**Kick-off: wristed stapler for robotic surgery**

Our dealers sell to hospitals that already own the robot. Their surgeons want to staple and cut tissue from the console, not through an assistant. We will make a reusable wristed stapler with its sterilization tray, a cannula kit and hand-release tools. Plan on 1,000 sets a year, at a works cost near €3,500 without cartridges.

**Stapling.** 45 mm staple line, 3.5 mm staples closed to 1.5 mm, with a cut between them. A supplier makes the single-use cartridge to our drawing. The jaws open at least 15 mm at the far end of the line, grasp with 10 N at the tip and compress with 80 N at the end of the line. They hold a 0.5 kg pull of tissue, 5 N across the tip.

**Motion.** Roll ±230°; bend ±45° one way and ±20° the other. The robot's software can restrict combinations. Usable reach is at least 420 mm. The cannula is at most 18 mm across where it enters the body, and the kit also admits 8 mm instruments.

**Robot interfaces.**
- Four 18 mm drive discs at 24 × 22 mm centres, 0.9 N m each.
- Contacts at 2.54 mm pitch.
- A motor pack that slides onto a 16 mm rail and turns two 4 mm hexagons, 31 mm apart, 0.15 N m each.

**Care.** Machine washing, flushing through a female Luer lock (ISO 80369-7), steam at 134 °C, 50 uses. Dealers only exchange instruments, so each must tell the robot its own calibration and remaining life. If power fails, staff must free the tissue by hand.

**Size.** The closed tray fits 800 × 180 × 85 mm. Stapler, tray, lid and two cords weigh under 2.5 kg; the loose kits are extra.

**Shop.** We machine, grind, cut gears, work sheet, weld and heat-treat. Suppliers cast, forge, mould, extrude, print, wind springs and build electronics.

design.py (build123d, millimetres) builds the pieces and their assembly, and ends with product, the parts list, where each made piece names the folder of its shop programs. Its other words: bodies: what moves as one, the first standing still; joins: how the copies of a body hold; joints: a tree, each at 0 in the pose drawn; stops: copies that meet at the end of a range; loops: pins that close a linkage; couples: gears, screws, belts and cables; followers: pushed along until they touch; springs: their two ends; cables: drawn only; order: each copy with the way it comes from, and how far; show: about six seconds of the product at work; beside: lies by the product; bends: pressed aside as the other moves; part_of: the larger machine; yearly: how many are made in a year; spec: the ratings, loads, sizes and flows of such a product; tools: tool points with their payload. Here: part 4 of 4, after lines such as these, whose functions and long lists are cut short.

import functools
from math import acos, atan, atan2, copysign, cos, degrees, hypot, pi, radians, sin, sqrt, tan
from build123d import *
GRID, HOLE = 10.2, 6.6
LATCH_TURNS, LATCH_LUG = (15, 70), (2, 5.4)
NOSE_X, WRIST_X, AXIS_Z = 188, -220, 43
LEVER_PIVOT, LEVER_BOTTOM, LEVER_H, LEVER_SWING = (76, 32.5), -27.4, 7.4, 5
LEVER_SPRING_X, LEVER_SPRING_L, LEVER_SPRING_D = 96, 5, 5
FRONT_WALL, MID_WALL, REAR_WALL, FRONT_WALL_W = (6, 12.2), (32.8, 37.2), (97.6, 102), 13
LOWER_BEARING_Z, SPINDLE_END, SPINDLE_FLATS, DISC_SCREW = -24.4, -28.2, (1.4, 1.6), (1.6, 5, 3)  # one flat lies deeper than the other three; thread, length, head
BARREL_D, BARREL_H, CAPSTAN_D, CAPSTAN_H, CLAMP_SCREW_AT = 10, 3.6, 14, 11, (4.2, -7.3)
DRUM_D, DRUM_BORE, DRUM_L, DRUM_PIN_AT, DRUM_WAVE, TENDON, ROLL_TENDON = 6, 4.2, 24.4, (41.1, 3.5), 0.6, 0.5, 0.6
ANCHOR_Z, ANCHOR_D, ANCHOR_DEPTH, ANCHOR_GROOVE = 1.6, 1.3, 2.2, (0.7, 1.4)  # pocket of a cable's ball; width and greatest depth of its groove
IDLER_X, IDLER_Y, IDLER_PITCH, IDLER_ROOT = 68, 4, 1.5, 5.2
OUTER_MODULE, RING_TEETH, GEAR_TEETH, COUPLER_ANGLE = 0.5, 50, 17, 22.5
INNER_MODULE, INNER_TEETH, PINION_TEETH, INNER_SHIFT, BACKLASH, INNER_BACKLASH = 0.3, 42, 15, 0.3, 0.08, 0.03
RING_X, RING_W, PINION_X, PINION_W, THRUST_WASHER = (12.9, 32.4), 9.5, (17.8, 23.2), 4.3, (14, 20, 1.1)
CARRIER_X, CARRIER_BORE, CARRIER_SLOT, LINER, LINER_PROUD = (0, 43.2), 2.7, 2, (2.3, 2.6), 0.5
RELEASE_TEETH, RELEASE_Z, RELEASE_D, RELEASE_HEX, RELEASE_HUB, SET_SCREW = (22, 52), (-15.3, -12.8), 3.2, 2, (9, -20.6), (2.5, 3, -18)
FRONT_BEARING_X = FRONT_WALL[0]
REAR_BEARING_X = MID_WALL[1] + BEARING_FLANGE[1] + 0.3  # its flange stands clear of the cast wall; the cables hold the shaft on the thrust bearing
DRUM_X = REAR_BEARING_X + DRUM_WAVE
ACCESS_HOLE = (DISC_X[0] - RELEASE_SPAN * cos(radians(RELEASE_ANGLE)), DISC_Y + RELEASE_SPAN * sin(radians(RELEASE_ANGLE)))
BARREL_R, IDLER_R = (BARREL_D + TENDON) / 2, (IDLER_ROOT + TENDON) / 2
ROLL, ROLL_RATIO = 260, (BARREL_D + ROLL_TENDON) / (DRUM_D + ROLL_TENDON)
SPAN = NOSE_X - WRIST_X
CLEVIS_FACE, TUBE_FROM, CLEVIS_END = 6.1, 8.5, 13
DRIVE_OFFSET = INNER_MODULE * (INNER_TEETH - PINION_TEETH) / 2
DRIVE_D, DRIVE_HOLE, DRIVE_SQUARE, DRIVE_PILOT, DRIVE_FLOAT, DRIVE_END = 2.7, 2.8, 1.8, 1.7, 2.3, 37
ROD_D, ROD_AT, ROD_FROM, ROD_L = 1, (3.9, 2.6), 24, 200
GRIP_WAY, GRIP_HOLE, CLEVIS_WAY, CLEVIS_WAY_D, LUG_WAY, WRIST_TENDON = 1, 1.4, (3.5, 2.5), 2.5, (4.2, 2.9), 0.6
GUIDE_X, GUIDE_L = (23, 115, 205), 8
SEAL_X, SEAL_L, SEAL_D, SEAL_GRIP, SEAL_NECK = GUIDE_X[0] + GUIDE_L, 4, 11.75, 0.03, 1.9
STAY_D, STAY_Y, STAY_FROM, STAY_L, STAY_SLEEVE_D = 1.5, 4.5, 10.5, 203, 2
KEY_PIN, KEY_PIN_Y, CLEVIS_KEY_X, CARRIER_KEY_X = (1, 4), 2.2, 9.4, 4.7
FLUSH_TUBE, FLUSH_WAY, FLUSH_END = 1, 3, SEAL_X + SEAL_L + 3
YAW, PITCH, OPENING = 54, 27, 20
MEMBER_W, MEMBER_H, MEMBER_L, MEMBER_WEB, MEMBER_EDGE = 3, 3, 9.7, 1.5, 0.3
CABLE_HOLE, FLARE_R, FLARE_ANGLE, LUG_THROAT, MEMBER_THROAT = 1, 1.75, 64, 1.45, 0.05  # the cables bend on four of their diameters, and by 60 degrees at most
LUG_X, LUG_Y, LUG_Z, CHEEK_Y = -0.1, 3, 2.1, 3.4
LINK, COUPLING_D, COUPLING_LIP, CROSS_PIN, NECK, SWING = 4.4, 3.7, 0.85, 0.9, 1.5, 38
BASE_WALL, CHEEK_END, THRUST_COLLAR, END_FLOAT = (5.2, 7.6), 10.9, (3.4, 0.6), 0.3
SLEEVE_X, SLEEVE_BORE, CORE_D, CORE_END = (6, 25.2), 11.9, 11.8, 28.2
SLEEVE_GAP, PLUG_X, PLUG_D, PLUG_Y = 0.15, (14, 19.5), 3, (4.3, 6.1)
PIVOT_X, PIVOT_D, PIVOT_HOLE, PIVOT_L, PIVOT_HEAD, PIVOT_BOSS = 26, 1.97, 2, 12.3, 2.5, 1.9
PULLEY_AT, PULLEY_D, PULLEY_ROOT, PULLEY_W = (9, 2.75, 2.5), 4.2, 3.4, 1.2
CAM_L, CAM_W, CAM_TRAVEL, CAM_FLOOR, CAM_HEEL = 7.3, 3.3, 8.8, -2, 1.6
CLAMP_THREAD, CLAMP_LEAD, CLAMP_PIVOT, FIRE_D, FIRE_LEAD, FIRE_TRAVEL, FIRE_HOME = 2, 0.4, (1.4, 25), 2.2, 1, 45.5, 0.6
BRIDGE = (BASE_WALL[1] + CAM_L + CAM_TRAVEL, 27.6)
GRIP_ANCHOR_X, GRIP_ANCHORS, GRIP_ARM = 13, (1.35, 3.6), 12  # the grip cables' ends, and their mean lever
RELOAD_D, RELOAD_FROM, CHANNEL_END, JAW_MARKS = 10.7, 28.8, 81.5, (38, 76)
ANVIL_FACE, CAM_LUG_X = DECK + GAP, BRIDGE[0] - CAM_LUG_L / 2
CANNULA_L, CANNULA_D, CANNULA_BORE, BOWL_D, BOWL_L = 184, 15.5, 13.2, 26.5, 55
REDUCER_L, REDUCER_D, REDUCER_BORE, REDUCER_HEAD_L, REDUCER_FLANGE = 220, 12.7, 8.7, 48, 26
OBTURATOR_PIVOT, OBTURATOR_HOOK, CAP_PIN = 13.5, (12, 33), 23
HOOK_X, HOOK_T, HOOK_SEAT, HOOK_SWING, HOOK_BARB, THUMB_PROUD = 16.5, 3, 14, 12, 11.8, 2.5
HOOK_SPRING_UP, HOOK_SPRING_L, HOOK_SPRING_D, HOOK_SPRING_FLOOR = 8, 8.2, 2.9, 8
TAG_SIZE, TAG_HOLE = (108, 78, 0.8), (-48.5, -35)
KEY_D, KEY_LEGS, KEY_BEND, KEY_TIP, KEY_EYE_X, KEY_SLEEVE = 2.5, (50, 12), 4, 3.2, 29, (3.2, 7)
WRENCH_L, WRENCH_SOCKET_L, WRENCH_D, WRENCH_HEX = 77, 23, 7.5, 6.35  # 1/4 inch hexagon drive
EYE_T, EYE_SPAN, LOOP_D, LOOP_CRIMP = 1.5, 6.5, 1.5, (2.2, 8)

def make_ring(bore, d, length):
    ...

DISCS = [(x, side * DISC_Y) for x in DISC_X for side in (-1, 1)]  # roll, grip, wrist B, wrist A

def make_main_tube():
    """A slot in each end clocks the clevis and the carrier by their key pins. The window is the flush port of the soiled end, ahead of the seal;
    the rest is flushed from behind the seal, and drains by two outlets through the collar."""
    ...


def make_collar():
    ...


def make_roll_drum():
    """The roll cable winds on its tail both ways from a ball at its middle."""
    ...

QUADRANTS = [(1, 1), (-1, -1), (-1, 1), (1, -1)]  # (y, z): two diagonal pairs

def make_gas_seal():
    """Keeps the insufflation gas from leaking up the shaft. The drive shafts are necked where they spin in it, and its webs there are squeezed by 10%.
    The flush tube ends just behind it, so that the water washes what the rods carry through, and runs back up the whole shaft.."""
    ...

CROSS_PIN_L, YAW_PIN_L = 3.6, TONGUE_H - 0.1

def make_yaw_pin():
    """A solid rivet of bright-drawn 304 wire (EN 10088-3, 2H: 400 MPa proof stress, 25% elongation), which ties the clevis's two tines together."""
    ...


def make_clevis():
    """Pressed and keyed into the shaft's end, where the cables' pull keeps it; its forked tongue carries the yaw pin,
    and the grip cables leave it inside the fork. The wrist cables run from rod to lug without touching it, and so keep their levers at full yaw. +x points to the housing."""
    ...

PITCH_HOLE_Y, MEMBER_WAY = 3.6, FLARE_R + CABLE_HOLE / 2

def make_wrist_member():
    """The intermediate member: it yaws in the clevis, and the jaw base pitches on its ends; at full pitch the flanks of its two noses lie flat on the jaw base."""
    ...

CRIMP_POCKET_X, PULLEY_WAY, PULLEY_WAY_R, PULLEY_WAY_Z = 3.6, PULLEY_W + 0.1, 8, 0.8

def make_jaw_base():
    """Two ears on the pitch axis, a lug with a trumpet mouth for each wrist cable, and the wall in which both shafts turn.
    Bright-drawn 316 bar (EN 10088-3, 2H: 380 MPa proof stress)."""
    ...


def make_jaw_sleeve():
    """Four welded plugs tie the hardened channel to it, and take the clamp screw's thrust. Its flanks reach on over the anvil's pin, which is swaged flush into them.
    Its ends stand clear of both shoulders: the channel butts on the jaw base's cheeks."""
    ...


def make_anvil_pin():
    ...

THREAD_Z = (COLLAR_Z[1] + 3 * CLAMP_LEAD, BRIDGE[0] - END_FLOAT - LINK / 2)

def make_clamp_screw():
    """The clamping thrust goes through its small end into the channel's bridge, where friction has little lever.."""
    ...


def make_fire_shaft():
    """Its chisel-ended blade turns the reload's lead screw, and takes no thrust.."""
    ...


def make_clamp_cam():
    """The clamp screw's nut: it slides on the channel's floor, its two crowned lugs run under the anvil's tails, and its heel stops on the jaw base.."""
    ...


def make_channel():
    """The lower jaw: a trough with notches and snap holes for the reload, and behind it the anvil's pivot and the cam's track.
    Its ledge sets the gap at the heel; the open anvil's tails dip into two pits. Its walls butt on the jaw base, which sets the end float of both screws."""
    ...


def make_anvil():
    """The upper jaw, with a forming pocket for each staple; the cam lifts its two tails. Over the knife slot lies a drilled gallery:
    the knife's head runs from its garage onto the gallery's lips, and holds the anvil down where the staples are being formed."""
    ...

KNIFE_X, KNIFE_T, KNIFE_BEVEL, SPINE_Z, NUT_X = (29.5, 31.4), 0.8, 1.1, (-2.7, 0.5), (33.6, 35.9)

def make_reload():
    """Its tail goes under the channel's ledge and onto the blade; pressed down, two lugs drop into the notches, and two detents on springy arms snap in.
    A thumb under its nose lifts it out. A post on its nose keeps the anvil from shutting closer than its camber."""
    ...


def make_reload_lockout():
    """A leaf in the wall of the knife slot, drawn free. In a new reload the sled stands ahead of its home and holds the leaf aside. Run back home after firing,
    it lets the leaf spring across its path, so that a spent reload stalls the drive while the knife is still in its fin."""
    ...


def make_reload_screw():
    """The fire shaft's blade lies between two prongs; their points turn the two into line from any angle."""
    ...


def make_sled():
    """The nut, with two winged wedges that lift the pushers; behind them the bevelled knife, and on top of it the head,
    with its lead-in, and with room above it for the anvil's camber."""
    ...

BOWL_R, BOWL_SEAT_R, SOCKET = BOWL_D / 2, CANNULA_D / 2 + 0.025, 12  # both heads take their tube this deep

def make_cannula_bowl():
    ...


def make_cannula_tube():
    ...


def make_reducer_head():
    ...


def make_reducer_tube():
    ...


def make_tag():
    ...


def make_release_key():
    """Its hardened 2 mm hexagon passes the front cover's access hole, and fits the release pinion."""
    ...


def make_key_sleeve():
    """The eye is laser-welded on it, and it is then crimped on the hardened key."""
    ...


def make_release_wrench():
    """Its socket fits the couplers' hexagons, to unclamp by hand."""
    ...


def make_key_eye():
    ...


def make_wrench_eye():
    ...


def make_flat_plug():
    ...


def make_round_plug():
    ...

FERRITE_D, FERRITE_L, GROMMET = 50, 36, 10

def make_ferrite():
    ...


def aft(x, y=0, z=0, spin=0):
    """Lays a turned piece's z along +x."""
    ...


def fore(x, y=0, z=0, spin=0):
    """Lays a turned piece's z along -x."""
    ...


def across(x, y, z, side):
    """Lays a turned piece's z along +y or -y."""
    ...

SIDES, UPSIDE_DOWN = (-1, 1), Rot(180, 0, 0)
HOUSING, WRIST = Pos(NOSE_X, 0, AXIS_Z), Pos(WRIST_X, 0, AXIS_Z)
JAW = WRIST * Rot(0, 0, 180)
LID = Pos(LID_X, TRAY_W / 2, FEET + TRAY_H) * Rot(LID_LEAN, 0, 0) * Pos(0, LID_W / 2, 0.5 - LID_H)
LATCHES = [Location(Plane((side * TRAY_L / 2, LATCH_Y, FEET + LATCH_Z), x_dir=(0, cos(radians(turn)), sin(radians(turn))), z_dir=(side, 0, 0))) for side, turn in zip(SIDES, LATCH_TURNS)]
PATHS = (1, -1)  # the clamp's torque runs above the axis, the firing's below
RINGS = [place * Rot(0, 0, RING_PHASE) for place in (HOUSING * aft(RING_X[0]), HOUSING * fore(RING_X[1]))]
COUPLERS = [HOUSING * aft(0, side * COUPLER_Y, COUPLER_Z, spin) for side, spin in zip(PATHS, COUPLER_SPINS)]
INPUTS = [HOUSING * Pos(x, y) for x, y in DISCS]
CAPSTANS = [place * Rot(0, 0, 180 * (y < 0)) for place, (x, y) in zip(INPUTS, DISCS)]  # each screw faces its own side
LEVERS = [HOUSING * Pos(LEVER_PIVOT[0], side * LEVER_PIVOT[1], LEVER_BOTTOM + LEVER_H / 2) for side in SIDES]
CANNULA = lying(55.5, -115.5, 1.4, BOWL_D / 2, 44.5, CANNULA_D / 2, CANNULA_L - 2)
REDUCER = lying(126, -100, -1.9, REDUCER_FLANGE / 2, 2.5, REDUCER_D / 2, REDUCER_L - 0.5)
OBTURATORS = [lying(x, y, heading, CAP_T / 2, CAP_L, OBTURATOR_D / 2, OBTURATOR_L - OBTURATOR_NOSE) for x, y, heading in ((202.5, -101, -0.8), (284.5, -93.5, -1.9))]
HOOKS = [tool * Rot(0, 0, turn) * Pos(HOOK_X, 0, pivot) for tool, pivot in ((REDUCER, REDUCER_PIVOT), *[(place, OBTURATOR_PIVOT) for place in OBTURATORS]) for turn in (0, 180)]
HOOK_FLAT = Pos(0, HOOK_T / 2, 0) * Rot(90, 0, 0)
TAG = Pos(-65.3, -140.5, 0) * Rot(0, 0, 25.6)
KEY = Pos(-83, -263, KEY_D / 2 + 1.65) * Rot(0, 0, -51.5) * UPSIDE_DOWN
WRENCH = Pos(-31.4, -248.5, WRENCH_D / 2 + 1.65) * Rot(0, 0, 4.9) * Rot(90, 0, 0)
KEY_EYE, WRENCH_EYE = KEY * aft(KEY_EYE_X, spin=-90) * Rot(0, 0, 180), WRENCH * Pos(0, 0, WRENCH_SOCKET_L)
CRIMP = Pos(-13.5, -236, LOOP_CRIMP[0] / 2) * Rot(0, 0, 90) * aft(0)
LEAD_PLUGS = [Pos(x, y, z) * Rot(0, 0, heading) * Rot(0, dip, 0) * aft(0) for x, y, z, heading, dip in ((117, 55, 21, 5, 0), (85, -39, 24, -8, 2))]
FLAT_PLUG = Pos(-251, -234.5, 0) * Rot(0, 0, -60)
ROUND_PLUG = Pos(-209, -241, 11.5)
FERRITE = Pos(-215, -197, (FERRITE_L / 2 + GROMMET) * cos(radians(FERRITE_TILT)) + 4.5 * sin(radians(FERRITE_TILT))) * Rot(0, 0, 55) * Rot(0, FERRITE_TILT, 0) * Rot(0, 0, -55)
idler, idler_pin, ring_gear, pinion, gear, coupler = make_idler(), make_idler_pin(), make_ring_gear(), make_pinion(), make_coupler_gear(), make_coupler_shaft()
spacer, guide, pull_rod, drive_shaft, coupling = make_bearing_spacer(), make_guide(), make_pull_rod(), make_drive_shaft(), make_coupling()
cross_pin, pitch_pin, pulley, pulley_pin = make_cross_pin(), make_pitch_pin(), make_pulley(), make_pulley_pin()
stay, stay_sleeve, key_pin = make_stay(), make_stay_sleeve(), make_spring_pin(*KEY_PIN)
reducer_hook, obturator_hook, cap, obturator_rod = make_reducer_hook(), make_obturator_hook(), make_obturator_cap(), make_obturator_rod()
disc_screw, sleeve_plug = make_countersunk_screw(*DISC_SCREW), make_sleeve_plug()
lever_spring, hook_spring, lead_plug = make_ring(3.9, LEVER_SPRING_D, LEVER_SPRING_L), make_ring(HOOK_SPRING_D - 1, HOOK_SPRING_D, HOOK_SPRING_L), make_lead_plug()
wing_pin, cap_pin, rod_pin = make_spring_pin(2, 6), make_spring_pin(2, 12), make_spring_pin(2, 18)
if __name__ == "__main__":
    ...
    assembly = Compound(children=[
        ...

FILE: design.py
        HOUSING * aft(CARRIER_X[0] - LINER_PROUD) * make_ring(*LINER, CARRIER_X[1] - CARRIER_X[0] + 2 * LINER_PROUD),  # Carrier liner-1
        HOUSING * aft(REAR_BEARING_X) * make_ring(12.2, 15.5, DRUM_WAVE),  # Drum wave washer-1
        HOUSING * aft(DRUM_X) * make_roll_drum(),  # Roll drum-1
        HOUSING * Pos(*DRUM_PIN_AT, -6) * cap_pin,  # Drum pin-1
        *[HOUSING * aft(x + 0.05, 0, side * DRIVE_OFFSET, 90 + 90 * side) * pinion for side, x in zip(PATHS, PINION_X)],  # Pinion
        HOUSING * fore(FRONT_BEARING_X) * make_collar(),  # Collar-1
        WRIST * aft(TUBE_FROM) * make_main_tube(),  # Main tube-1
        *[WRIST * aft(x) * guide for x in GUIDE_X],  # Guide
        WRIST * aft(SEAL_X) * make_gas_seal(),  # Gas seal-1
        *[WRIST * aft(STAY_FROM, side * STAY_Y) * stay for side in SIDES],  # Stay
        *[WRIST * aft(CLEVIS_END, side * STAY_Y) * stay_sleeve for side in SIDES],  # Stay sleeve
        *[across(x, KEY_PIN_Y, AXIS_Z, 1) * key_pin for x in (WRIST_X + CLEVIS_KEY_X, NOSE_X + CARRIER_KEY_X)],  # Key pin
        *[WRIST * aft(ROD_FROM, y * ROD_AT[0], z * ROD_AT[1]) * pull_rod for y, z in QUADRANTS],  # Pull rod
        *[WRIST * aft(LINK / 2, 0, side * DRIVE_OFFSET, 90) * drive_shaft for side in PATHS],  # Drive shaft
        *[WRIST * aft(0, 0, side * DRIVE_OFFSET, 90) * coupling for side in PATHS],  # Coupling
        *[WRIST * Pos(x, 0, side * DRIVE_OFFSET - CROSS_PIN_L / 2) * cross_pin for x in (LINK / 2, -LINK / 2) for side in PATHS],  # Cross pin
        WRIST * make_clevis(),  # Clevis-1
        WRIST * make_yaw_pin(),  # Yaw pin-1
        WRIST * make_wrist_member(),  # Intermediate member-1
        *[JAW * across(0, side * (PITCH_HOLE_Y + 0.05), 0, side) * pitch_pin for side in SIDES],  # Pitch pin
        JAW * make_jaw_base(),  # Jaw base-1
        *[JAW * across(PULLEY_AT[0], side * (PULLEY_AT[1] - PULLEY_W / 2), side * PULLEY_AT[2], side) * pulley for side in SIDES],  # Grip pulley
        *[JAW * across(PULLEY_AT[0], side * (CHEEK_Y - PULLEY_WAY), side * PULLEY_AT[2], side) * pulley_pin for side in SIDES],  # Pulley pin
        JAW * aft(LINK / 2, 0, DRIVE_OFFSET, 90) * make_clamp_screw(),  # Clamp screw-1
        JAW * make_clamp_cam(),  # Clamp cam-1
        JAW * aft(LINK / 2, 0, -DRIVE_OFFSET, 90) * make_fire_shaft(),  # Fire shaft-1
        JAW * aft(SLEEVE_X[0]) * make_jaw_sleeve(),  # Jaw sleeve-1
        *[JAW * across(x, side * PLUG_Y[0], 0, side) * sleeve_plug for side in SIDES for x in PLUG_X],  # Sleeve plug
        JAW * make_channel(),  # Channel-1
        JAW * make_anvil(),  # Anvil-1
        JAW * across(PIVOT_X, 0, 0, 1) * make_anvil_pin(),  # Anvil pin-1
        JAW * make_reload(),  # Reload-1
        JAW * Pos(0, 0, -DRIVE_OFFSET) * make_reload_screw(),  # Reload screw-1
        JAW * make_sled(),  # Reload sled-1
        JAW * make_reload_lockout(),  # Reload lockout-1
        CANNULA * make_cannula_bowl(),  # Cannula bowl-1
        CANNULA * Pos(0, 0, BOWL_L - SOCKET) * make_cannula_tube(),  # Cannula tube-1
        REDUCER * make_reducer_head(),  # Reducer head-1
        REDUCER * Pos(0, 0, REDUCER_HEAD_L - SOCKET) * make_reducer_tube(),  # Reducer tube-1
        *[place * HOOK_FLAT * reducer_hook for place in HOOKS[:2]],  # Reducer hook
        *[place * across(0, -3, 0, 1) * wing_pin for place in HOOKS[:2]],  # Reducer hook pin
        *[place * cap for place in OBTURATORS],  # Obturator cap
        *[place * obturator_rod for place in OBTURATORS],  # Obturator rod
        *[place * across(0, -9, CAP_PIN, 1) * rod_pin for place in OBTURATORS],  # Obturator rod pin
        *[place * HOOK_FLAT * obturator_hook for place in HOOKS[2:]],  # Obturator hook
        *[place * across(0, -6, 0, 1) * cap_pin for place in HOOKS[2:]],  # Obturator hook pin
        *[place * aft(HOOK_SPRING_FLOOR - HOOK_X, 0, -HOOK_SPRING_UP) * hook_spring for place in HOOKS],  # Hook spring
        TAG * make_tag(),  # Instruction tag-1
        KEY * make_release_key(),  # Release key-1
        KEY_EYE * make_key_eye(),  # Key eye-1
        KEY * fore(KEY_EYE_X) * make_key_sleeve(),  # Key sleeve-1
        WRENCH * make_release_wrench(),  # Release wrench-1
        WRENCH_EYE * make_wrench_eye(),  # Wrench eye-1
        CRIMP * make_ring(LOOP_D, *LOOP_CRIMP),  # Loop crimp-1
        *[place * lead_plug for place in LEAD_PLUGS],  # Lead plug
        FLAT_PLUG * make_flat_plug(),  # Flat cord plug-1
        ROUND_PLUG * make_round_plug(),  # Round cord plug-1
        FERRITE * make_ferrite(),  # Cord ferrite-1
    ])


# ---- The product ----
def at(place, x=0, y=0, z=0):
    return [round(v, 3) for v in (place * Pos(x, y, z)).position]


def way(place, x=0, y=0, z=1):
    return [round(v, 5) for v in (place * Pos(x, y, z)).position - place.position]


def copies(name, *numbers):
    return [f"{name}-{n}" for n in numbers]


def made(material, finish, *names, **more):
    return {name: {"folder": name.lower().replace(" ", "_").replace("-", "_"), "material": material, "finish": finish, **more} for name in names}


def bought(what, *names, **more):
    return {name: {"bought": what, **more} for name in names}


def hinge(name, on, moves, point, axis, *limits, **more):
    return {"name": name, "type": "hinge", "on": on, "moves": moves, "at": point, "axis": axis, **({"range": list(limits)} if limits else {}), **more}


def slide(name, on, moves, point, axis, *limits, **more):
    return {**hinge(name, on, moves, point, axis, *limits, **more), "type": "slide"}


def put(names, source=None, travel=30, **more):
    return {"put": [names] if isinstance(names, str) else names, **({"from": source, "travel": travel} if source else {}), **more}


def group(name, *steps):
    return {"group": name, "steps": list(steps)}


def joined(how, first, *others):
    return [[other, first, how] for other in others]


def bearing(kind, *numbers):
    return [f"{kind} bearing {ring} ring-{n}" for n in numbers for ring in ("inner", "outer")]


X, Y, Z, BACK_X, BACK_Y, DOWN = [1, 0, 0], [0, 1, 0], [0, 0, 1], [-1, 0, 0], [0, -1, 0], [0, 0, -1]
BLUE, STEEL, SATIN = "#86c2f0 plastic", "polished stainless steel", "stainless steel"
INPUT_NAMES, PATH_NAMES = ("roll input", "grip input", "wrist input B", "wrist input A"), ("clamp", "fire")
HOOK_COPIES = copies("Reducer hook", 1, 2) + copies("Obturator hook", 1, 2, 3, 4)
HOOK_SEATS = 2 * ["Reducer head-1"] + copies("Obturator cap", 1, 1, 2, 2)
LEVER_COPIES = ["Left release lever-1", "Right release lever-1"]
SCREWS = ("Clamp screw-1", "Fire shaft-1")
LIFT = 120
LIFTED = {"after": {"lift out": LIFT}}
CLAMP_THREADS = {"d": CLAMP_THREAD, "pitch": CLAMP_LEAD}
RELOAD = "single-use 45 mm reload of 3.5 mm staples, with lead screw, I-beam knife and lockout"

PIECES = {
    **made("aluminium 5052-H32", "anodised aluminium", "Tray", "Lid", "Instruction tag"),
    **made("silicone", "#8dbde6 rubber", "Shaft support", "Ribbed pad", "Ribbed strip", "End stop", "Hold-down"),
    **made("silicone", "white rubber", "Gas seal"),
    **made("PPSU", BLUE, "Front cover"),
    **made("PPSU", BLUE, "Rear cover", set=True),
    **made("PPSU", "#9a9a98 plastic", "Base"),
    **made("PPSU", "#ecebe4 plastic", "Left release lever", "Right release lever", "Obturator cap"),
    **made("PPS-GF40", "#c9b48a plastic", "Input disc"),
    **made("PPSU", "black plastic", "Post", "Latch disc", "Obturator rod"),
    **made("PTFE", "white plastic", "Guide", "Thrust washer"),
    **made("stainless steel 303", SATIN, "Latch", "Spindle", "Capstan", "Idler", "Roll drum", "Bearing spacer", "Flush port", "Coupler sleeve"),
    **made("stainless steel 304", SATIN, "Main tube", "Pull rod", "Stay", "Stay sleeve", "Pack catch", "Reducer hook", "Obturator hook"),
    **made("stainless steel 316", SATIN, "Frame", "Carrier", "Collar", "Sleeve plug"),
    **made("stainless steel 304", SATIN, "Anvil pin", "Yaw pin", set=True),
    **made("stainless spring steel 301", SATIN, "Coupling", "Cross pin", "Pitch pin", "Pulley pin"),
    **made("stainless steel 316", STEEL, "Jaw base", "Jaw sleeve", "Cannula bowl", "Cannula tube", "Reducer head", "Reducer tube", "Key eye", "Key sleeve", "Release wrench", "Wrench eye"),
    **made("stainless steel 420", STEEL, "Clevis", "Release key"),
    **made("stainless steel 420", SATIN, "Ring gear", "Pinion", "Coupler gear", "Coupler shaft", "Drive shaft", "Fire shaft", "Idler pin", "Intermediate member", "Channel", "Anvil",
           "Grip pulley", "Release pinion", "Release gear"),
    **made("stainless steel 420", SATIN, "Clamp screw", threads=[{**CLAMP_THREADS, "male": True, "from": [0, 0, THREAD_Z[0]], "to": [0, 0, THREAD_Z[1]]}]),
    **made("stainless steel 420", SATIN, "Clamp cam", threads=[{**CLAMP_THREADS, "male": False, "from": [BRIDGE[0] - CAM_L + CAM_HEEL, 0, DRIVE_OFFSET], "to": [BRIDGE[0], 0, DRIVE_OFFSET]}]),
    **made("stainless steel 304", SATIN, "Lever spring", "Hook spring"),
    **made("FR4", "green plastic", "Memory board"),
    **bought("ISO4762 M2x16 with locking patch", "Front cover screw", finish=SATIN),
    **bought("ISO4762 M2x6 with locking patch", "Rear cover screw", finish=SATIN),
    **bought("ISO4762 M2.5x8 A4-80 with locking patch", "Capstan screw", finish=SATIN),
    **bought("ISO7045 M2.5x6 with locking patch", "Base screw", finish=SATIN),
    **bought("ISO7380 M3x8 with locking patch", "Latch screw", "Post screw", finish=SATIN),
    **bought("countersunk screw ISO 14581 M1.6 x 5, A4, with locking patch", "Disc screw", finish=SATIN, material="stainless steel",
             threads=[{"male": True, "d": DISC_SCREW[0], "pitch": 0.35, "from": [0, 0, -1], "to": [0, 0, -DISC_SCREW[1]]}]),
    **bought("TAPPING 2.2x6.5", "Lever screw", finish=SATIN),
    **bought("ISO7089 M4", "Post washer", finish=SATIN),
    **bought("ISO7089 M2.5", "Lever washer", finish=SATIN),
    **bought("wave spring 8.4 x 15, strip 0.25, free height 1.5, 50 N/mm", "Latch wave washer", finish=SATIN, material="stainless spring steel 301", flexible=True),
    **bought("wave spring 12.2 x 15.5, strip 0.2, free height 1.5, 20 N/mm", "Drum wave washer", finish=SATIN, material="stainless spring steel 301", flexible=True),
    **bought("ISO4026 M2.5x3 with locking patch", "Release gear screw", finish=SATIN),
    **bought("DIN6799 3.2", "Spindle clip", finish=SATIN, flexible=True),
    **bought("DIN6799 2.3", "Coupler clip", finish=SATIN, flexible=True),
    **bought("coiled spring pin ISO 8750 1 x 4", "Key pin", finish=SATIN, material="stainless steel"),
    **bought("epoxy potting compound, medical grade, steam-proof", "Board potting", finish="black plastic", material="epoxy", grams=0.9),
    **bought("crimp sleeve for 1.5 mm wire rope", "Loop crimp", finish=SATIN, material="stainless steel"),
    **bought("coiled spring pin ISO 8750 2 x 6", "Reducer hook pin", finish=SATIN, material="stainless steel"),
    **bought("coiled spring pin ISO 8750 2 x 12", "Drum pin", finish=SATIN, material="stainless steel"),
    **bought("coiled spring pin ISO 8751 2 x 12, light duty", "Obturator hook pin", finish=SATIN, material="stainless steel"),
    **bought("coiled spring pin ISO 8751 2 x 18, light duty", "Obturator rod pin", finish=SATIN, material="stainless steel"),
    **bought("ball bearing S684 open, 4 x 9 x 2.5, 440C stainless", "Small bearing inner ring", "Small bearing outer ring", finish=SATIN, material="stainless steel"),
    **bought("ball bearing SMR84 open, 4 x 8 x 2, 440C stainless", "Steady bearing inner ring", "Steady bearing outer ring", finish=SATIN, material="stainless steel"),
    **bought("angular contact ball bearing S71801 AC, 12 x 21 x 5, 440C stainless", "Thrust bearing inner ring", "Thrust bearing outer ring", finish=SATIN, material="stainless steel"),
    **bought("extruded PEEK tubing 2.6 x 2.3, medical grade", "Carrier liner", finish="#c9b48a plastic", material="PEEK"),
    **bought("flanged ball bearing SF6701, 12 x 18 x 4, 440C stainless", "Shaft bearing inner ring", "Shaft bearing outer ring", finish=SATIN, material="stainless steel"),
    **bought("ball bearing S6701, 12 x 18 x 4, 440C stainless", "Ring bearing inner ring", "Ring bearing outer ring", finish=SATIN, material="stainless steel"),
    **bought(RELOAD, "Reload", finish="#dfe3e6 plastic", material="LCP", grams=4),
    **bought(RELOAD, "Reload screw", "Reload sled", finish=SATIN, material="stainless steel"),
    **bought(RELOAD, "Reload lockout", finish=SATIN, material="stainless spring steel 301", flexible=True),
    **bought("motor pack lead 24 V 3 A, autoclavable, moulded push-pull plug", "Lead plug", finish="black plastic", material="PPSU", grams=22),
    **bought("bipolar energy cord, moulded instrument plug", "Flat cord plug", finish="#ece8d6 plastic", material="PVC", grams=10),
    **bought("bipolar energy cord, moulded generator plug", "Round cord plug", finish="#ece8d6 plastic", material="PVC", grams=20),
    **bought("bipolar energy cord, overmoulded ferrite choke", "Cord ferrite", finish="#ece8d6 plastic", material="PVC", grams=150),
}

BODIES = {
    "tray": ["Tray-1"],
    "lid": ["Lid-1", *copies("Hold-down", 1, 2)],
    **{f"lead plug {n}": [f"Lead plug-{n}"] for n in (1, 2)},
    **{f"latch {n}": [f"{name}-{n}" for name in ("Latch", "Latch disc", "Latch screw")] for n in (1, 2)},
    **{f"hook {n + 1}": [name] for n, name in enumerate(HOOK_COPIES)},
    "housing": ["Base-1", "Frame-1", "Front cover-1", "Rear cover-1", "Memory board-1", "Board potting-1", "Flush port-1", *copies("Base screw", 1, 2, 3, 4),
                *copies("Idler", *range(1, 7)), *copies("Small bearing outer ring", *range(1, 13)), "Thrust bearing outer ring-1", "Shaft bearing outer ring-1",
                *[f"{name}-{n}" for n in (1, 2) for name in ("Pack catch", "Front cover screw", "Rear cover screw",
                        "Lever spring", "Lever washer", "Lever screw", "Idler pin", "Steady bearing outer ring")]],
    **{f"release lever {n + 1}": [name] for n, name in enumerate(LEVER_COPIES)},
    **{name: [*[f"{piece}-{n}" for piece in ("Spindle", "Input disc", "Disc screw", "Capstan", "Capstan screw", "Spindle clip")], *copies("Small bearing inner ring", n, n + 4)] for n, name in enumerate(INPUT_NAMES, 1)},
    "shaft": ["Main tube-1", "Carrier-1", "Collar-1", "Roll drum-1", "Drum pin-1", "Drum wave washer-1", "Clevis-1", "Yaw pin-1", "Gas seal-1", *copies("Guide", 1, 2, 3),
              "Carrier liner-1", "Thrust bearing inner ring-1", "Shaft bearing inner ring-1", *[f"{name}-{n}" for n in (1, 2) for name in ("Ring bearing inner ring", "Bearing spacer", "Stay", "Stay sleeve", "Key pin")]],
    "release pinion": ["Release pinion-1"],
    **{f"rod {n}": [f"Pull rod-{n}"] for n in (1, 2, 3, 4)},
    "wrist": ["Intermediate member-1"],
    "jaw": ["Jaw base-1", "Channel-1", "Jaw sleeve-1", "Anvil pin-1", "Reload-1", "Reload lockout-1", *copies("Sleeve plug", 1, 2, 3, 4),
            *[f"{name}-{n}" for n in (1, 2) for name in ("Pitch pin", "Grip pulley", "Pulley pin")]],
    "anvil": ["Anvil-1"], "cam": ["Clamp cam-1"], "sled": ["Reload sled-1"], "clamp screw": ["Clamp screw-1"], "fire screw": ["Fire shaft-1", "Reload screw-1"],
}
for n, path in enumerate(PATH_NAMES, 1):
    BODIES |= {f"{path} coupler": [*[f"{name}-{n}" for name in ("Coupler shaft", "Coupler gear", "Coupler clip", "Coupler sleeve", "Steady bearing inner ring")],
                                   *copies("Small bearing inner ring", n + 8, n + 10)],
               f"{path} ring": [f"Ring gear-{n}", f"Ring bearing outer ring-{n}"], f"{path} pinion": [f"Pinion-{n}"], f"{path} shaft": [f"Drive shaft-{n}"],
               f"{path} coupling": [f"Coupling-{n}", *copies("Cross pin", n, n + 2)]}
BODIES["grip input"] += ["Release gear-1", "Release gear screw-1"]
BODIES["clamp ring"] += ["Thrust washer-1"]

LATCH_RANGES = [sorted(side * (end - turn) for end in (0, 90)) for side, turn in zip(SIDES, LATCH_TURNS)]
JOINTS = [
    slide("lift out", "tray", "housing", at(HOUSING), Z, 0, LIFT, comes_out=True, loose=True),  # the stapler only lies in its supports and is lifted out by hand
    slide("lid", "tray", "lid", at(LID), Z, 0, LIFT, loose=True),
    # the plugs lie free at the ends of their lead
    *[{**hinge(f"lead plug {n}", "tray", f"lead plug {n}", at(place), way(place), slack=True), "type": "ball"} for n, place in enumerate(LEAD_PLUGS, 1)],
    hinge("roll", "housing", "shaft", at(HOUSING, 22), X, -ROLL, ROLL, **LIFTED),
    # in the tray the seal's friction holds the wrist; in use the arm's motors do, through the cables
    hinge("yaw", "shaft", "wrist", at(WRIST), Z, -YAW, YAW, holds_by=["Pull rod-1", "Gas seal-1"], **LIFTED),
    hinge("pitch", "wrist", "jaw", at(WRIST), Y, -PITCH, PITCH, holds_by=["Pull rod-3", "Gas seal-1"], **LIFTED),
    hinge("grip", "jaw", "anvil", at(JAW, PIVOT_X), Y, 0, OPENING, **LIFTED),
    slide("clamp", "jaw", "cam", at(JAW, BRIDGE[0] - CAM_L / 2, 0, DRIVE_OFFSET), X, 0, CAM_TRAVEL),
    slide("fire", "jaw", "sled", at(JAW, sum(NUT_X) / 2, 0, -DRIVE_OFFSET), BACK_X, -FIRE_HOME, FIRE_TRAVEL),
    *[hinge(name, "housing", name, at(place, z=-8), Z) for name, place in zip(INPUT_NAMES, INPUTS)],
    hinge("release pinion", "housing", "release pinion", at(HOUSING, *ACCESS_HOLE, -8), Z),
    *[slide(f"rod {n}", "shaft", f"rod {n}", at(WRIST, GUIDE_X[1], y * ROD_AT[0], z * ROD_AT[1]), X, -5, 5) for n, (y, z) in enumerate(QUADRANTS, 1)],
    *[hinge(f"release lever {n}", "housing", f"release lever {n}", at(place), [0, 0, -side], 0, LEVER_SWING, **LIFTED) for n, (side, place) in enumerate(zip(SIDES, LEVERS), 1)],
    *[hinge(f"latch {n}", "tray", f"latch {n}", at(place), way(place), *limits, holds_by=[f"Latch wave washer-{n}", f"Latch disc-{n}"])
      for n, (place, limits) in enumerate(zip(LATCHES, LATCH_RANGES), 1)],
    *[hinge(f"hook {n}", "tray", f"hook {n}", at(place), way(place, 0, 1, 0), 0, HOOK_SWING) for n, place in enumerate(HOOKS, 1)],
]
LOOPS, COUPLES = [], []
for n, (path, side) in enumerate(zip(PATH_NAMES, PATHS), 1):
    line = side * DRIVE_OFFSET
    JOINTS += [hinge(f"{path} coupler", "housing", f"{path} coupler", at(COUPLERS[n - 1], z=66), [side, 0, 0]),
               hinge(f"{path} ring", "shaft", f"{path} ring", at(RINGS[n - 1], z=2), X),
               hinge(f"{path} pinion", "shaft", f"{path} pinion", at(HOUSING, PINION_X[n - 1] + PINION_W / 2, 0, line), X),
               slide(f"{path} spline", f"{path} pinion", f"{path} shaft", at(HOUSING, PINION_X[n - 1] + PINION_W / 2, 0, line), X, 0.1 - DRIVE_FLOAT, DRIVE_FLOAT - 0.1),
               {**hinge(f"{path} universal", f"{path} shaft", f"{path} coupling", at(WRIST, LINK / 2, 0, line), X, -SWING, SWING), "type": "ball"},
               hinge(f"{path} screw", "jaw", f"{path} screw", at(JAW, sum(BASE_WALL) / 2, 0, line), X)]
    LOOPS += [{"between": [f"{path} coupling", f"{path} screw"], "at": at(WRIST, -LINK / 2, 0, line), "axis": X, "type": "ball"}]
    COUPLES += [{"follows": f"{path} pinion", "drive": f"{path} ring", "ratio": INNER_TEETH / PINION_TEETH, "between": [f"Pinion-{n}", f"Ring gear-{n}"]},
                {"follows": f"{path} screw", "drive": f"{path} pinion", "ratio": 1, "between": [SCREWS[n - 1], f"Cross pin-{n + 2}"]}]
COUPLES += [{"follows": "clamp", "drive": "clamp screw", "ratio": -CLAMP_LEAD / 360, "between": ["Clamp cam-1", "Clamp screw-1"]},
            {"follows": "fire", "drive": "fire screw", "ratio": FIRE_LEAD / 360, "between": ["Reload sled-1", "Reload screw-1"], "unit": True}]

COUPLES += [{"follows": "roll input", "drive": "roll", "ratio": 1 / ROLL_RATIO, "cable": True},
            {"follows": "grip input", "drive": "grip", "ratio": -GRIP_ARM / BARREL_R, "cable": True},
            {"follows": "release pinion", "drive": "grip input", "ratio": -RELEASE_TEETH[1] / RELEASE_TEETH[0], "between": ["Release pinion-1", "Release gear-1"]}]
for n, (y, z) in enumerate(QUADRANTS, 1):
    COUPLES += [{"follows": f"rod {n}", "drive": axis, "ratio": arm * sin(radians(limit)) / limit, "cable": True}
                for axis, arm, limit in (("pitch", z * LUG_WAY[1], PITCH), ("yaw", -y * LUG_WAY[0], YAW))]
COUPLES += [{"follows": INPUT_NAMES[n - 1], "drive": f"rod {rod_n}", "ratio": side * degrees(1 / BARREL_R), "cable": True} for n, rod_n, side in ((4, 1, 1), (3, 3, -1))]
FOLLOWERS = [{"joint": f"{path} ring", "between": [f"Ring gear-{n}", f"Coupler gear-{n}"], "pushed": True} for n, path in enumerate(PATH_NAMES, 1)]

STOPS = [{"joint": joint, "at": angle, "between": pair} for joint, angles, pair in (
    ("lift out", [0], ["Main tube-1", "Shaft support-2"]),
    ("roll", [-ROLL, ROLL], ["Input disc-1", "Base-1"]),
    ("yaw", [-YAW, YAW], ["Intermediate member-1", "Clevis-1"]),
    ("pitch", [-PITCH, PITCH], ["Jaw base-1", "Intermediate member-1"]),
    ("grip", [0, OPENING], ["Anvil-1", "Channel-1"]),
    ("clamp", [0], ["Clamp cam-1", "Channel-1"]),
    ("clamp", [CAM_TRAVEL], ["Clamp cam-1", "Jaw base-1"]),
    ("fire", [-FIRE_HOME, FIRE_TRAVEL], ["Reload sled-1", "Reload-1"]),
    *[(f"latch {n}", limits, [f"Latch-{n}", "Tray-1"]) for n, limits in enumerate(LATCH_RANGES, 1)],
    *[(f"release lever {n}", [0, LEVER_SWING], [name, "Base-1"]) for n, name in enumerate(LEVER_COPIES, 1)],
    *[(f"hook {n}", [0, HOOK_SWING], list(pair)) for n, pair in enumerate(zip(HOOK_COPIES, HOOK_SEATS), 1)]) for angle in angles]

SPRING_ARM = LEVER_SPRING_X - LEVER_PIVOT[0]
SPRINGS = [*[{"copy": f"Lever spring-{n}", "from": ["housing", at(place, SPRING_ARM, -side * (1.5 + LEVER_SPRING_L))], "to": [f"release lever {n}", at(place, SPRING_ARM, -side * 1.5)]}
             for n, (side, place) in enumerate(zip(SIDES, LEVERS), 1)],
           *[{"copy": f"Hook spring-{n}", "from": ["tray", at(place, HOOK_SPRING_FLOOR - HOOK_X, 0, -HOOK_SPRING_UP)],
              "to": [f"hook {n}", at(place, HOOK_SPRING_FLOOR - HOOK_X + HOOK_SPRING_L, 0, -HOOK_SPRING_UP)]}
             for n, place in enumerate(HOOKS, 1)]]

TRAY_FITTINGS = [*copies("Shaft support", 1, 2, 3), *copies("Ribbed pad", 1, 2), *copies("Ribbed strip", 1, 2), "End stop-1"]
JOINS = [
    *joined("snap", "Tray-1", *TRAY_FITTINGS), *joined("snap", "Lid-1", *copies("Hold-down", 1, 2)), *joined("snap", "Channel-1", "Reload-1"),
    *joined("weld", "Main tube-1", "Carrier-1", "Collar-1"), *joined("weld", "Jaw sleeve-1", "Jaw base-1", *copies("Sleeve plug", 1, 2, 3, 4)), ["Anvil pin-1", "Jaw sleeve-1", "stake"],
    *joined("weld", "Jaw base-1", *copies("Pitch pin", 1, 2), *copies("Pulley pin", 1, 2)),
    *joined("weld", "Cannula bowl-1", "Cannula tube-1"), *joined("weld", "Reducer head-1", "Reducer tube-1"),
    *joined("crimp", "Release key-1", "Key sleeve-1"), *joined("weld", "Key sleeve-1", "Key eye-1"), *joined("weld", "Release wrench-1", "Wrench eye-1"),
    *joined("press", "Main tube-1", "Gas seal-1", "Clevis-1"), ["Yaw pin-1", "Clevis-1", "stake"], *joined("glue", "Clevis-1", *copies("Stay", 1, 2)),
    *joined("press", "Clevis-1", "Key pin-1"), *joined("press", "Carrier-1", "Key pin-2"), *[row for n in (1, 2) for row in joined("press", f"Stay-{n}", *copies("Guide", 1, 2, 3))],
    *joined("press", "Drum pin-1", "Carrier-1", "Roll drum-1"), *joined("glue", "Carrier-1", "Carrier liner-1"),
    *joined("press", "Frame-1", "Flush port-1", *copies("Idler pin", 1, 2), *copies("Small bearing outer ring", 1, 2, 3, 4, 9, 10, 11, 12)),
    *joined("glue", "Frame-1", *copies("Steady bearing outer ring", 1, 2)),
    *joined("press", "Base-1", *copies("Small bearing outer ring", 5, 6, 7, 8)), *joined("glue", "Base-1", "Memory board-1", "Board potting-1"),
    *[["Rear cover-1", name, "stake"] for name in copies("Pack catch", 1, 2)],
    *joined("press", "Reducer head-1", *copies("Reducer hook pin", 1, 2)),
]
for n in (1, 2, 3, 4):
    JOINS += [*joined("glue", f"Spindle-{n}", f"Input disc-{n}"), *joined("clamp", f"Spindle-{n}", f"Capstan-{n}"), *joined("snap", f"Spindle-{n}", f"Spindle clip-{n}")]
for n in (1, 2):
    JOINS += [*joined("weld", f"Coupling-{n}", *copies("Cross pin", n, n + 2)), *joined("snap", f"Coupler shaft-{n}", f"Coupler clip-{n}"), *joined("glue", f"Coupler shaft-{n}", f"Coupler sleeve-{n}"),
              *joined("press", f"Obturator cap-{n}", f"Obturator rod pin-{n}", *copies("Obturator hook pin", 2 * n - 1, 2 * n))]

FROM_BELOW = {"source": DOWN, "travel": 45}
OUTWARD, ANVIL_ENTRY = (Z, DOWN), OPENING - 2  # the anvil's tails slide in under the sleeve at this angle
# The cables and the flush tube are laid into the open core before the tube slides over it, and tensioned at the capstans before the covers go on; they have no step here
JAW_ORDER = [
    group("jaw base", put("Jaw base-1"),
          *[step for n, side in enumerate(SIDES, 1) for step in (put(f"Grip pulley-{n}", BACK_X, 8), put(f"Pulley pin-{n}", path=[[0, 3.1 * side, 0], [-8, 0, 0]]))],
          put(list(SCREWS), BACK_X, 15), put(copies("Coupling", 1, 2), X, 8), *[put(f"Cross pin-{n}", out, 6) for n, out in enumerate(OUTWARD, 3)], put("Clamp cam-1", BACK_X, 15)),
    group("reload", put(["Reload-1", "Reload screw-1", "Reload sled-1", "Reload lockout-1"])),
    group("lower jaw", put("Channel-1"), put("Jaw sleeve-1", X, 25), put(copies("Sleeve plug", 1, 2), Y, 5), put(copies("Sleeve plug", 3, 4), BACK_Y, 5)),
    group("jaws", put("@lower jaw"), put("@reload", BACK_X, 60, turn={"at": at(JAW, RELOAD_FROM, 0, ANVIL_FACE), "axis": Y, "angle": 3.3}),
          put("Anvil-1", way(JAW, cos(radians(ANVIL_ENTRY)), 0, sin(radians(ANVIL_ENTRY))), 70, turn={"at": at(JAW, PIVOT_X), "axis": Y, "angle": ANVIL_ENTRY}),
          put("Anvil pin-1", Y, 15), put("@jaw base", X, 35)),
]
# The carrier is welded in while the collar stands clear; the collar is then slid up to the bearing's place and welded at its front edge, and the outlets are drilled
SHAFT_ORDER = [
    group("tube", put("Carrier-1"), put("Key pin-2", Y, 8), put("Main tube-1", BACK_X, 10), put("Collar-1", X, 65), put("Carrier liner-1", X, 50),
          put(bearing("Thrust", 1), X, 40), put("Bearing spacer-1", X, 40), put(bearing("Ring", 1), X, 40), *[put(f"Pinion-{n}", out, 15) for n, out in enumerate(OUTWARD, 1)]),
    group("shaft", put("Clevis-1"), put("Key pin-1", Y, 8), put("Intermediate member-1", BACK_X, 10), put("Yaw pin-1", Z, 10), put(copies("Stay", 1, 2), X, 10),
          *[put(names, X, STAY_L + 5) for names in (copies("Stay sleeve", 1, 2), "Guide-1", "Gas seal-1", "Guide-2", "Guide-3", copies("Pull rod", 1, 2, 3, 4), copies("Drive shaft", 1, 2))],
          put("@jaws", BACK_X, 15), put("Pitch pin-1", Y, 8), put("Pitch pin-2", BACK_Y, 8), *[put(f"Cross pin-{n}", out, 6) for n, out in enumerate(OUTWARD, 1)],
          put("@tube", X, SPAN + 40))]
HOUSING_ORDER = [
    group("rings", put("Ring gear-2"), put(bearing("Ring", 2), X, 8), put("Thrust washer-1", BACK_X, 8), put("Ring gear-1", BACK_X, 8)),
    *[group(f"idlers {n}", put(f"Idler pin-{n}"), *[put(name, Z, 15) for name in names]) for n, names in enumerate((copies("Idler", 1, 2, 3, 4), copies("Idler", 5, 6)), 1)],
    *[group(f"spindle {n}", put(f"Spindle-{n}"), put(f"Capstan-{n}", DOWN, 35), put(f"Capstan screw-{n}", way(CAPSTANS[n - 1], 0, 1, 0), 12),
            *[put("Release gear-1", DOWN, 20), put("Release gear screw-1", X, 8)] * (n == 2), put(f"Spindle clip-{n}", BACK_X, 8)) for n in (1, 2, 3, 4)],
    *[group(f"lever {n}", put(name), put(f"Lever spring-{n}", [0, -side, 0], 8)) for n, (name, side) in enumerate(zip(LEVER_COPIES, SIDES), 1)],
    group("base", put("Base-1"), put(bearing("Small", 5, 6, 7, 8), Z, 15), put("Memory board-1", Z, 15), put("Board potting-1", in_place="poured"), put(["@lever 1", "@lever 2"], Z, 20),
          put(copies("Lever washer", 1, 2), Z, 15), put(copies("Lever screw", 1, 2), Z, 15)),
    group("rear cover", put("Rear cover-1"), put(copies("Pack catch", 1, 2), Z, 20)),
    group("stapler", put("Frame-1"), put(bearing("Small", 1, 2, 3, 4), DOWN, 15), put(bearing("Steady", 1, 2), path=[[-15, 0, 0], [0, 0, 20]]),
          put(bearing("Small", 9, 10), path=[[-4, 0, 0], [0, 0, 20]]), put(bearing("Small", 11, 12), X, 10),
          put("Flush port-1", X, 15), put("Bearing spacer-2", path=[[7, 0, 0], [0, 0, -40]]), put(bearing("Shaft", 1), path=[[6, 0, 0], [0, 0, -40]]),
          *[put(name, **FROM_BELOW) for name in ("Drum wave washer-1", "Roll drum-1", "@rings")], put("@shaft", BACK_X, 50), put("Drum pin-1", Z, 25),
          *[step for n, place in enumerate(COUPLERS, 1) for step in (put(f"Coupler gear-{n}", way(place, 1, 0, 0), 15), put(f"Coupler sleeve-{n}", way(place, 1, 0, 0), 15),
                  put(f"Coupler shaft-{n}", X, 100), put(f"Coupler clip-{n}", way(place, 1, 0, 0), 12))],
          *[put(name, **FROM_BELOW) for name in ("Release pinion-1", "@idlers 1", "@idlers 2")], put([f"@spindle {n}" for n in (1, 2, 3, 4)], **FROM_BELOW),
          put("@base", **FROM_BELOW), put(copies("Base screw", 1, 2, 3, 4), DOWN, 15), *[put(copies(name, 1, 2, 3, 4), DOWN, 15) for name in ("Input disc", "Disc screw")],
          put("Front cover-1", BACK_X, SPAN + 150), put("@rear cover", Z, 45), put([*copies("Front cover screw", 1, 2), *copies("Rear cover screw", 1, 2)], Z, 25)),
]


def hook_steps(n, pin):
    place = HOOKS[n - 1]
    return [put(f"Hook spring-{n}", way(place, 1, 0, 0), 15), put(HOOK_COPIES[n - 1], way(place, 1, 0, 0), 15), put(pin, way(place, 0, 1, 0), 20)]


KIT_ORDER = [
    group("lid", put("Lid-1"), put(copies("Hold-down", 1, 2), way(LID), 25)),
    group("cannula", put("Cannula bowl-1"), put("Cannula tube-1", way(CANNULA), 20)),
    group("reducer", put("Reducer head-1"), put("Reducer tube-1", way(REDUCER), 20), *[step for n in (1, 2) for step in hook_steps(n, f"Reducer hook pin-{n}")]),
    *[group(f"obturator {n}", put(f"Obturator cap-{n}"), put(f"Obturator rod-{n}", way(place), 35), put(f"Obturator rod pin-{n}", way(place, 0, 1, 0), 25),
            *[step for k in (2 * n - 1, 2 * n) for step in hook_steps(k + 2, f"Obturator hook pin-{k}")]) for n, place in enumerate(OBTURATORS, 1)],
    group("eye", put("Key sleeve-1"), put("Key eye-1", way(KEY, 1, 0, 0), 10)), group("key", put("Release key-1"), put("@eye", way(KEY, 1, 0, 0), 45)),
    group("wrench", put("Release wrench-1"), put("Wrench eye-1", way(WRENCH), 60)),
]
CORD_ENDS = ["Flat cord plug-1", "Round cord plug-1", "Cord ferrite-1"]
ORDER = [
    *JAW_ORDER, *SHAFT_ORDER, *HOUSING_ORDER, *KIT_ORDER,
    put("Tray-1"), put(TRAY_FITTINGS, Z, 70), put(copies("Post", 1, 2, 3, 4), Z, 70), *[put(copies(f"Post {name}", 1, 2, 3, 4), DOWN, 12) for name in ("washer", "screw")],
    *[step for n, place in enumerate(LATCHES, 1) for step in (put(f"Latch-{n}", way(place), 15), *[put(f"Latch {name}-{n}", way(place, 0, 0, -1), 10) for name in ("wave washer", "disc", "screw")])],
    put(copies("Lead plug", 1, 2), Z, 70), put("@stapler", Z, 90),
    *[put(name, Z, 60) for name in ("@lid", "@cannula", "@reducer", "@obturator 1", "@obturator 2", "@key", "@wrench", "Instruction tag-1", "Loop crimp-1", CORD_ENDS)],
]


def cable(d, finish, *runs):
    """A cable through (body, place, points) runs; its direction at each point follows its neighbours."""
    stations = [(body, Vector(at(place, *point))) for body, place, points in runs for point in points]
    steps = [(b[1] - a[1]) for a, b in zip(stations, stations[1:])]
    ways = [(a.normalized() / a.length + b.normalized() / b.length).normalized() for a, b in zip(steps[:1] + steps, steps + steps[-1:])]
    return {"d": d, "finish": finish, "through": [[body, [round(v, 2) for v in point], [round(v, 3) for v in heading]] for (body, point), heading in zip(stations, ways)]}


def wrap(centre, r, start, end, z0, z1, laps=0):
    """Points of a cable that winds clockwise about an upright axis, from one polar angle to another."""
    sweep = (start - end) % 360 + 360 * laps
    count = int(sweep // 40) + 1
    return [(centre[0] + r * cos(radians(start - sweep * k / count)), centre[1] + r * sin(radians(start - sweep * k / count)), z0 + (z1 - z0) * k / count) for k in range(count + 1)]


def flipped(points, side):
    return [(x, side * y, z) for x, y, z in points]


def tendon_start(n, hand, z):
    """From its ball in input n's capstan, a lap and more round the barrel, clockwise (hand 1) or not, and over its idler."""
    (x, y), side, idler = DISCS[n - 1], 1 if DISCS[n - 1][1] > 0 else -1, (IDLER_X, IDLER_Y)
    to_idler = Vector(idler) - Vector(x, abs(y))
    normal = degrees(atan2(to_idler.Y, to_idler.X) + acos((hand * BARREL_R - IDLER_R) / to_idler.length))
    pocket, level = (0, ANCHOR_Z) if z > 0 else (90, -ANCHOR_Z)
    barrel = wrap((x, abs(y)), BARREL_R, pocket, normal, level, z, 1) if hand > 0 else wrap((x, abs(y)), BARREL_R, normal + 180, pocket, z, level, 1)[::-1]
    barrel = flipped(barrel, side)
    return [(INPUT_NAMES[n - 1], HOUSING, barrel[:1]), ("housing", HOUSING, barrel[1:] + flipped(wrap(idler, IDLER_R, normal, 270, z, z), side))]


def through_carrier(mouth, angle):
    """Into the drum's mouth at (y, z), and down the carrier's liner, at that angle round the flush tube."""
    r = (FLUSH_TUBE + LINER[0]) / 4
    return ("housing", HOUSING, [(DRUM_X + DRUM_L, *mouth), *[(x, r * cos(radians(angle)), r * sin(radians(angle))) for x in (CARRIER_X[1] + 2, CARRIER_X[1], CARRIER_X[0], CARRIER_X[0] - 2)]])


def wrist_tendon(n):
    y, z = QUADRANTS[n - 1]
    spindle, side = (4, 1) if n < 3 else (3, -1)
    line, lug = (y * ROD_AT[0], z * ROD_AT[1]), (-y * LUG_WAY[0], z * LUG_WAY[1])
    return cable(TENDON, SATIN, *tendon_start(spindle, z, z * IDLER_PITCH / 2), through_carrier((side * 1.1, z * 0.7), z * (90 - 60 * side)),
                 (f"rod {n}", WRIST, [(x, *line) for x in (ROD_FROM + ROD_L + 1, ROD_FROM + ROD_L - 1, ROD_FROM + 1, ROD_FROM - 1)]),
                 ("shaft", WRIST, [(x, *line) for x in (CLEVIS_END, CLEVIS_FACE)]), ("wrist", JAW, [(LUG_X - 0.3, *lug)]),
                 ("jaw", JAW, [(LUG_THROAT, *lug), (CRIMP_POCKET_X, *lug)]))


def grip_tendon(side):
    """Side 1 runs over its pulley and lifts the anvil's tail; side -1 runs under and draws it down."""
    (x, y, z), r = PULLEY_AT, (PULLEY_ROOT + TENDON) / 2
    pulley = [(x + r * sin(radians(a)), side * y, side * (z + r * cos(radians(a)))) for a in (-33, -5, 20, 44, 72)[:4 if side > 0 else 5]]
    return cable(TENDON, SATIN, *tendon_start(2, side, side * 1.5 * IDLER_PITCH), through_carrier((0.9, side * 1.9), side * 90),
                 ("shaft", WRIST, [*[(x, -side * GRIP_WAY, 0) for x in (GUIDE_X[2] + 12, GUIDE_X[2], SEAL_X + SEAL_L, SEAL_X, CLEVIS_END)], (CLEVIS_FACE, -side * (GRIP_WAY + (GRIP_HOLE - TENDON) / 2), 0)]),
                 ("wrist", WRIST, [(0, -side * (FLARE_R + TENDON / 2), 0), (-MEMBER_W / 2, -side * MEMBER_WAY, side * 0.7)]), ("jaw", JAW, pulley), ("anvil", JAW, [(GRIP_ANCHOR_X, side * y, GRIP_ANCHORS[side < 0])]))


def roll_tendon(side):
    """One leg of the roll cable; the two wind onto the drum's tail from opposite ends, and meet at its ball."""
    (x, y), r, barrel_r = DISCS[0], (DRUM_D + ROLL_TENDON) / 2, (BARREL_D + ROLL_TENDON) / 2
    z, turns = side * r, 720 if side > 0 else 540
    barrel = wrap((x, y), barrel_r, 0, 180, ANCHOR_Z, z, 1) if side > 0 else wrap((x, y), barrel_r, 0, 270, z, -ANCHOR_Z, 1)[::-1]
    drum = [(x - side * (barrel_r - (barrel_r - 0.3) * a / turns), r * sin(radians(a)), side * r * cos(radians(a))) for a in range(0, turns + 1, 45)]
    return cable(ROLL_TENDON, SATIN, ("roll input", HOUSING, barrel[:1]), ("housing", HOUSING, barrel[1:] + drum[:-1]), ("shaft", HOUSING, drum[-1:]))


def in_slot(column, y, z, heading):
    return [(column * GRID + heading * x, y, z) for x in (-10, 10)]

LEAD_LAPS = [
    (60, 40, 32), *in_slot(0, 26, 42.5, -1), (-72, 42, 34), (-139, 58, 20), (-207, 66, 16), (-239, 61, 18), (-259, 44, 23), (-265, 21, 27), (-257, -5, 29),
    (-237, -23, 31), (-200, -25, 33), *in_slot(-16, -23.7, 33.5, 1), (-99, -24, 27), (-48, -35, 15),
    (0, -45, 7), (60, -42, 7), (122, -43, 7), (181, -48, 7), (233, -61, 7), (300, -66, 8), (330, -52, 13), (336, -20, 20), (332, 16, 22), (315, 49, 22),
    (280, 65, 18), (220, 66, 9), (162, 56, 8), (117, 44, 14), (60, 30, 29), *in_slot(0, 22, 38.3, -1),
    (-59, 35, 32), (-113, 53, 18), (-181, 62, 9), (-247, 61, 12), (-292, 52, 15), (-322, 32, 17), (-334, -1, 17), (-331, -32, 14), (-312, -56, 12),
    (-260, -66, 9), (-180, -66, 8), (-101, -57, 7), (-36, -51, 7), (16, -50, 7), (70, -47, 7), (134, -49, 7),
    (186, -57, 7), (240, -66, 11), (295, -66, 13), (325, -52, 8), (330, -15, 12), (326, 20, 12), (305, 52, 12), (270, 63, 10),
    (220, 60, 7), (162, 48, 7), (110, 37, 14), (55, 27, 28), *in_slot(0, 25.8, 34.2, -1),
    (-60, 31, 28), (-115, 46, 14), (-170, 54, 7), (-230, 56, 7), (-272, 46, 12), (-293, 22, 15), (-302, -10, 15), (-286, -46, 15), (-250, -61, 11),
    (-195, -57, 9), (-151, -47, 12), (-99, -32, 24), (-48, -23, 34), *in_slot(0, -22, 38.3, 1),
    (48, -26, 31), (88, -31, 15), (130, -42, 12), (181, -50, 12), (235, -60, 16), (295, -62, 18), (324, -48, 20), (328, -15, 26), (322, 18, 26),
    (303, 48, 18), (268, 58, 14), (220, 54, 7), (162, 46, 12), (105, 31, 12), (50, 22, 27), *in_slot(0, 21.3, 34, -1),
    (-50, 23, 26), (-94, 31, 11), (-154, 47, 7), (-208, 52, 7), (-262, 42, 9), (-288, 8, 15), (-285, -27, 15), (-261, -51, 15), (-215, -62, 7),
    (-164, -57, 7), (-113, -47, 14), (-61, -36, 26), *in_slot(0, -25.8, 34.2, 1), (45, -32, 30)]
COIL_AT, CORD_D = (-284, -162), 3
COIL = [(COIL_AT[0] + r * cos(radians(a)) + 7 * sin(radians(0.37 * a)), COIL_AT[1] + r * sin(radians(a)) + 7 * cos(radians(0.23 * a)), 2 + a / 340 + 2 * sin(radians(0.8 * a)) ** 2)
        for a in range(360, 5180, 45) for r in [35 + 12 * cos(radians(0.29 * a - 100))]]
KEY_HOLE, WRENCH_HOLE = (at(place, bore / 2 + EYE_SPAN / 2 + 0.35, 0, EYE_T / 2) for place, bore in ((KEY_EYE, KEY_D), (WRENCH_EYE, WRENCH_D)))
TAG_EYE = at(TAG, *TAG_HOLE, 1)
WORLD = Pos()

# Ratings: 5 N across the tip takes 70 N in the wrist cables when straight and 150 N at full yaw (0.8 N m), and 12 N of grip 100 N in its cable (0.55 N m).
# The four discs are alike, and are built for the 0.9 N m that the roll takes.
# 90 N of clamp at the tip takes 405 N on the cam and 0.08 N m at its screw, and 200 N of firing thrust 0.09; 0.15 N m at most on a coupler.
# The cables are tungsten, 19 x 19, tensioned to 50 N at the wrist and 35 N at the grip; the crimped balls and barrels at their ends are not drawn
# Supply: the instrument has no motor; the host's arm turns the four discs, and its motor pack the two couplers.
# 3.3 V, 5 mA from the arm's spring contacts feeds the memory board, with its I2C clock and data, through the window in the base.
# 24 V, 3 A, with encoder and drive-enable lines, goes from the host's control unit to the motor pack by the grey lead; the stop button is the host's.
# The white cord carries the generator's bipolar output to another instrument. Both leads lie unplugged.
CABLES = [
    *[roll_tendon(side) for side in SIDES], *[wrist_tendon(n) for n in (1, 2, 3, 4)], *[grip_tendon(side) for side in SIDES],
    cable(FLUSH_TUBE, "white plastic", ("housing", HOUSING, [(x, 0, 0) for x in (REAR_WALL[0] - 1, IDLER_X, CARRIER_X[0])]),  # flush tube, up to the gas seal
          ("shaft", WRIST, [(x, 0, 0) for x in (GUIDE_X[2], FLUSH_END)])),
    cable(4.6, "#a39f98 rubber", ("lead plug 1", LEAD_PLUGS[0], [(0, 0, 0), (0, 0, -12)]), ("tray", WORLD, LEAD_LAPS), ("lead plug 2", LEAD_PLUGS[1], [(0, 0, -12), (0, 0, 0)])),
    cable(CORD_D, "#ece8d6 rubber", ("tray", FLAT_PLUG, [(0, 0, 5.5), (-10, 0, 5)]), ("tray", WORLD, [(-259, -208, 2), (-246, -186, 2), *COIL, (-300, -160, 22), (-256, -143, 26), (-223, -150, 40)]),
          ("tray", FERRITE, [(0, 8, FERRITE_L / 2 + GROMMET + 9), (0, 0, FERRITE_L / 2 + GROMMET)])),
    cable(CORD_D, "#ece8d6 rubber", ("tray", FERRITE, [(0, -4, -FERRITE_L / 2 - GROMMET + 4)]), ("tray", WORLD, [(-226, -222, 2.5), (-222, -236, 7)]), ("tray", ROUND_PLUG, [(0, 0, 0)])),
    cable(LOOP_D, SATIN, ("tray", WORLD, [TAG_EYE, (-108, -207, 1), (-114, -229, 1), (-109, -254, 1), (-94, -275, 1), KEY_HOLE, (-50, -292, 1), (-30, -284, 0.8),
                                          WRENCH_HOLE, (-14.5, -248, 1), at(CRIMP), at(CRIMP, z=LOOP_CRIMP[1]), (-15, -217, 1), (-27, -198, 1), (-47, -186, 1), (-65, -184, 1), (-82, -188, 1.8), TAG_EYE])),
]

TURNS = RING_TEETH / GEAR_TEETH
GEARING = TURNS * PINION_TEETH / INNER_TEETH


def rolled(angle):
    """The host turns both couplers with the shaft, so that cam and knife stay put; held still, they would drive these against their stops."""
    return {"roll": angle, "clamp coupler": -TURNS * angle, "fire coupler": TURNS * angle}


SHOW = [{"move": move, "seconds": seconds} for move, seconds in (
    ({"lift out": LIFT}, 0.7), ({"grip": OPENING}, 0.3), ({"yaw": YAW}, 0.5), ({"yaw": -38, "pitch": 19}, 0.7), ({"yaw": 0, "pitch": 0}, 0.5),
    (rolled(ROLL), 0.9), (rolled(0), 0.7), ({"grip": 0}, 0.3),
    ({"clamp coupler": 360 * GEARING * CAM_TRAVEL / CLAMP_LEAD}, 0.7), ({"fire coupler": 360 * GEARING * FIRE_TRAVEL / FIRE_LEAD}, 0.9),
    ({"release lever 1": LEVER_SWING, "release lever 2": LEVER_SWING}, 0.2))]

product = {
    "name": "Wristed 45 mm robotic surgical stapler in its sterilization tray, with cannula kit",
    "yearly": 1000,
    "pieces": PIECES,
    "bodies": BODIES,
    "joins": JOINS,
    "joints": JOINTS,
    "stops": STOPS,
    "loops": LOOPS,
    "couples": COUPLES,
    "followers": FOLLOWERS,
    "springs": SPRINGS,
    "bends": [["Reload lockout-1", "Reload sled-1"]],
    "cables": CABLES,
    "order": ORDER,
    "show": SHOW,
    "part_of": "surgical robot",
    "tools": [{"on": "Channel-1", "at": at(JAW, CHANNEL_END), "payload_kg": 0.5}],  # the pull of tissue, an estimate
    "spec": {"grams": 2200,
             "loads": [{"on": "Channel-1", "newtons": 5, "way": DOWN, "at": at(JAW, CHANNEL_END)}]},
    "beside": ["Instruction tag-1", "Cannula bowl-1", "Cannula tube-1", "Reducer head-1", "Reducer tube-1", "Release key-1", "Key eye-1", "Key sleeve-1", "Release wrench-1", "Wrench eye-1", "Loop crimp-1", *HOOK_COPIES,
               *[f"{name}-{n}" for n in (1, 2) for name in ("Obturator cap", "Obturator rod")]],
}
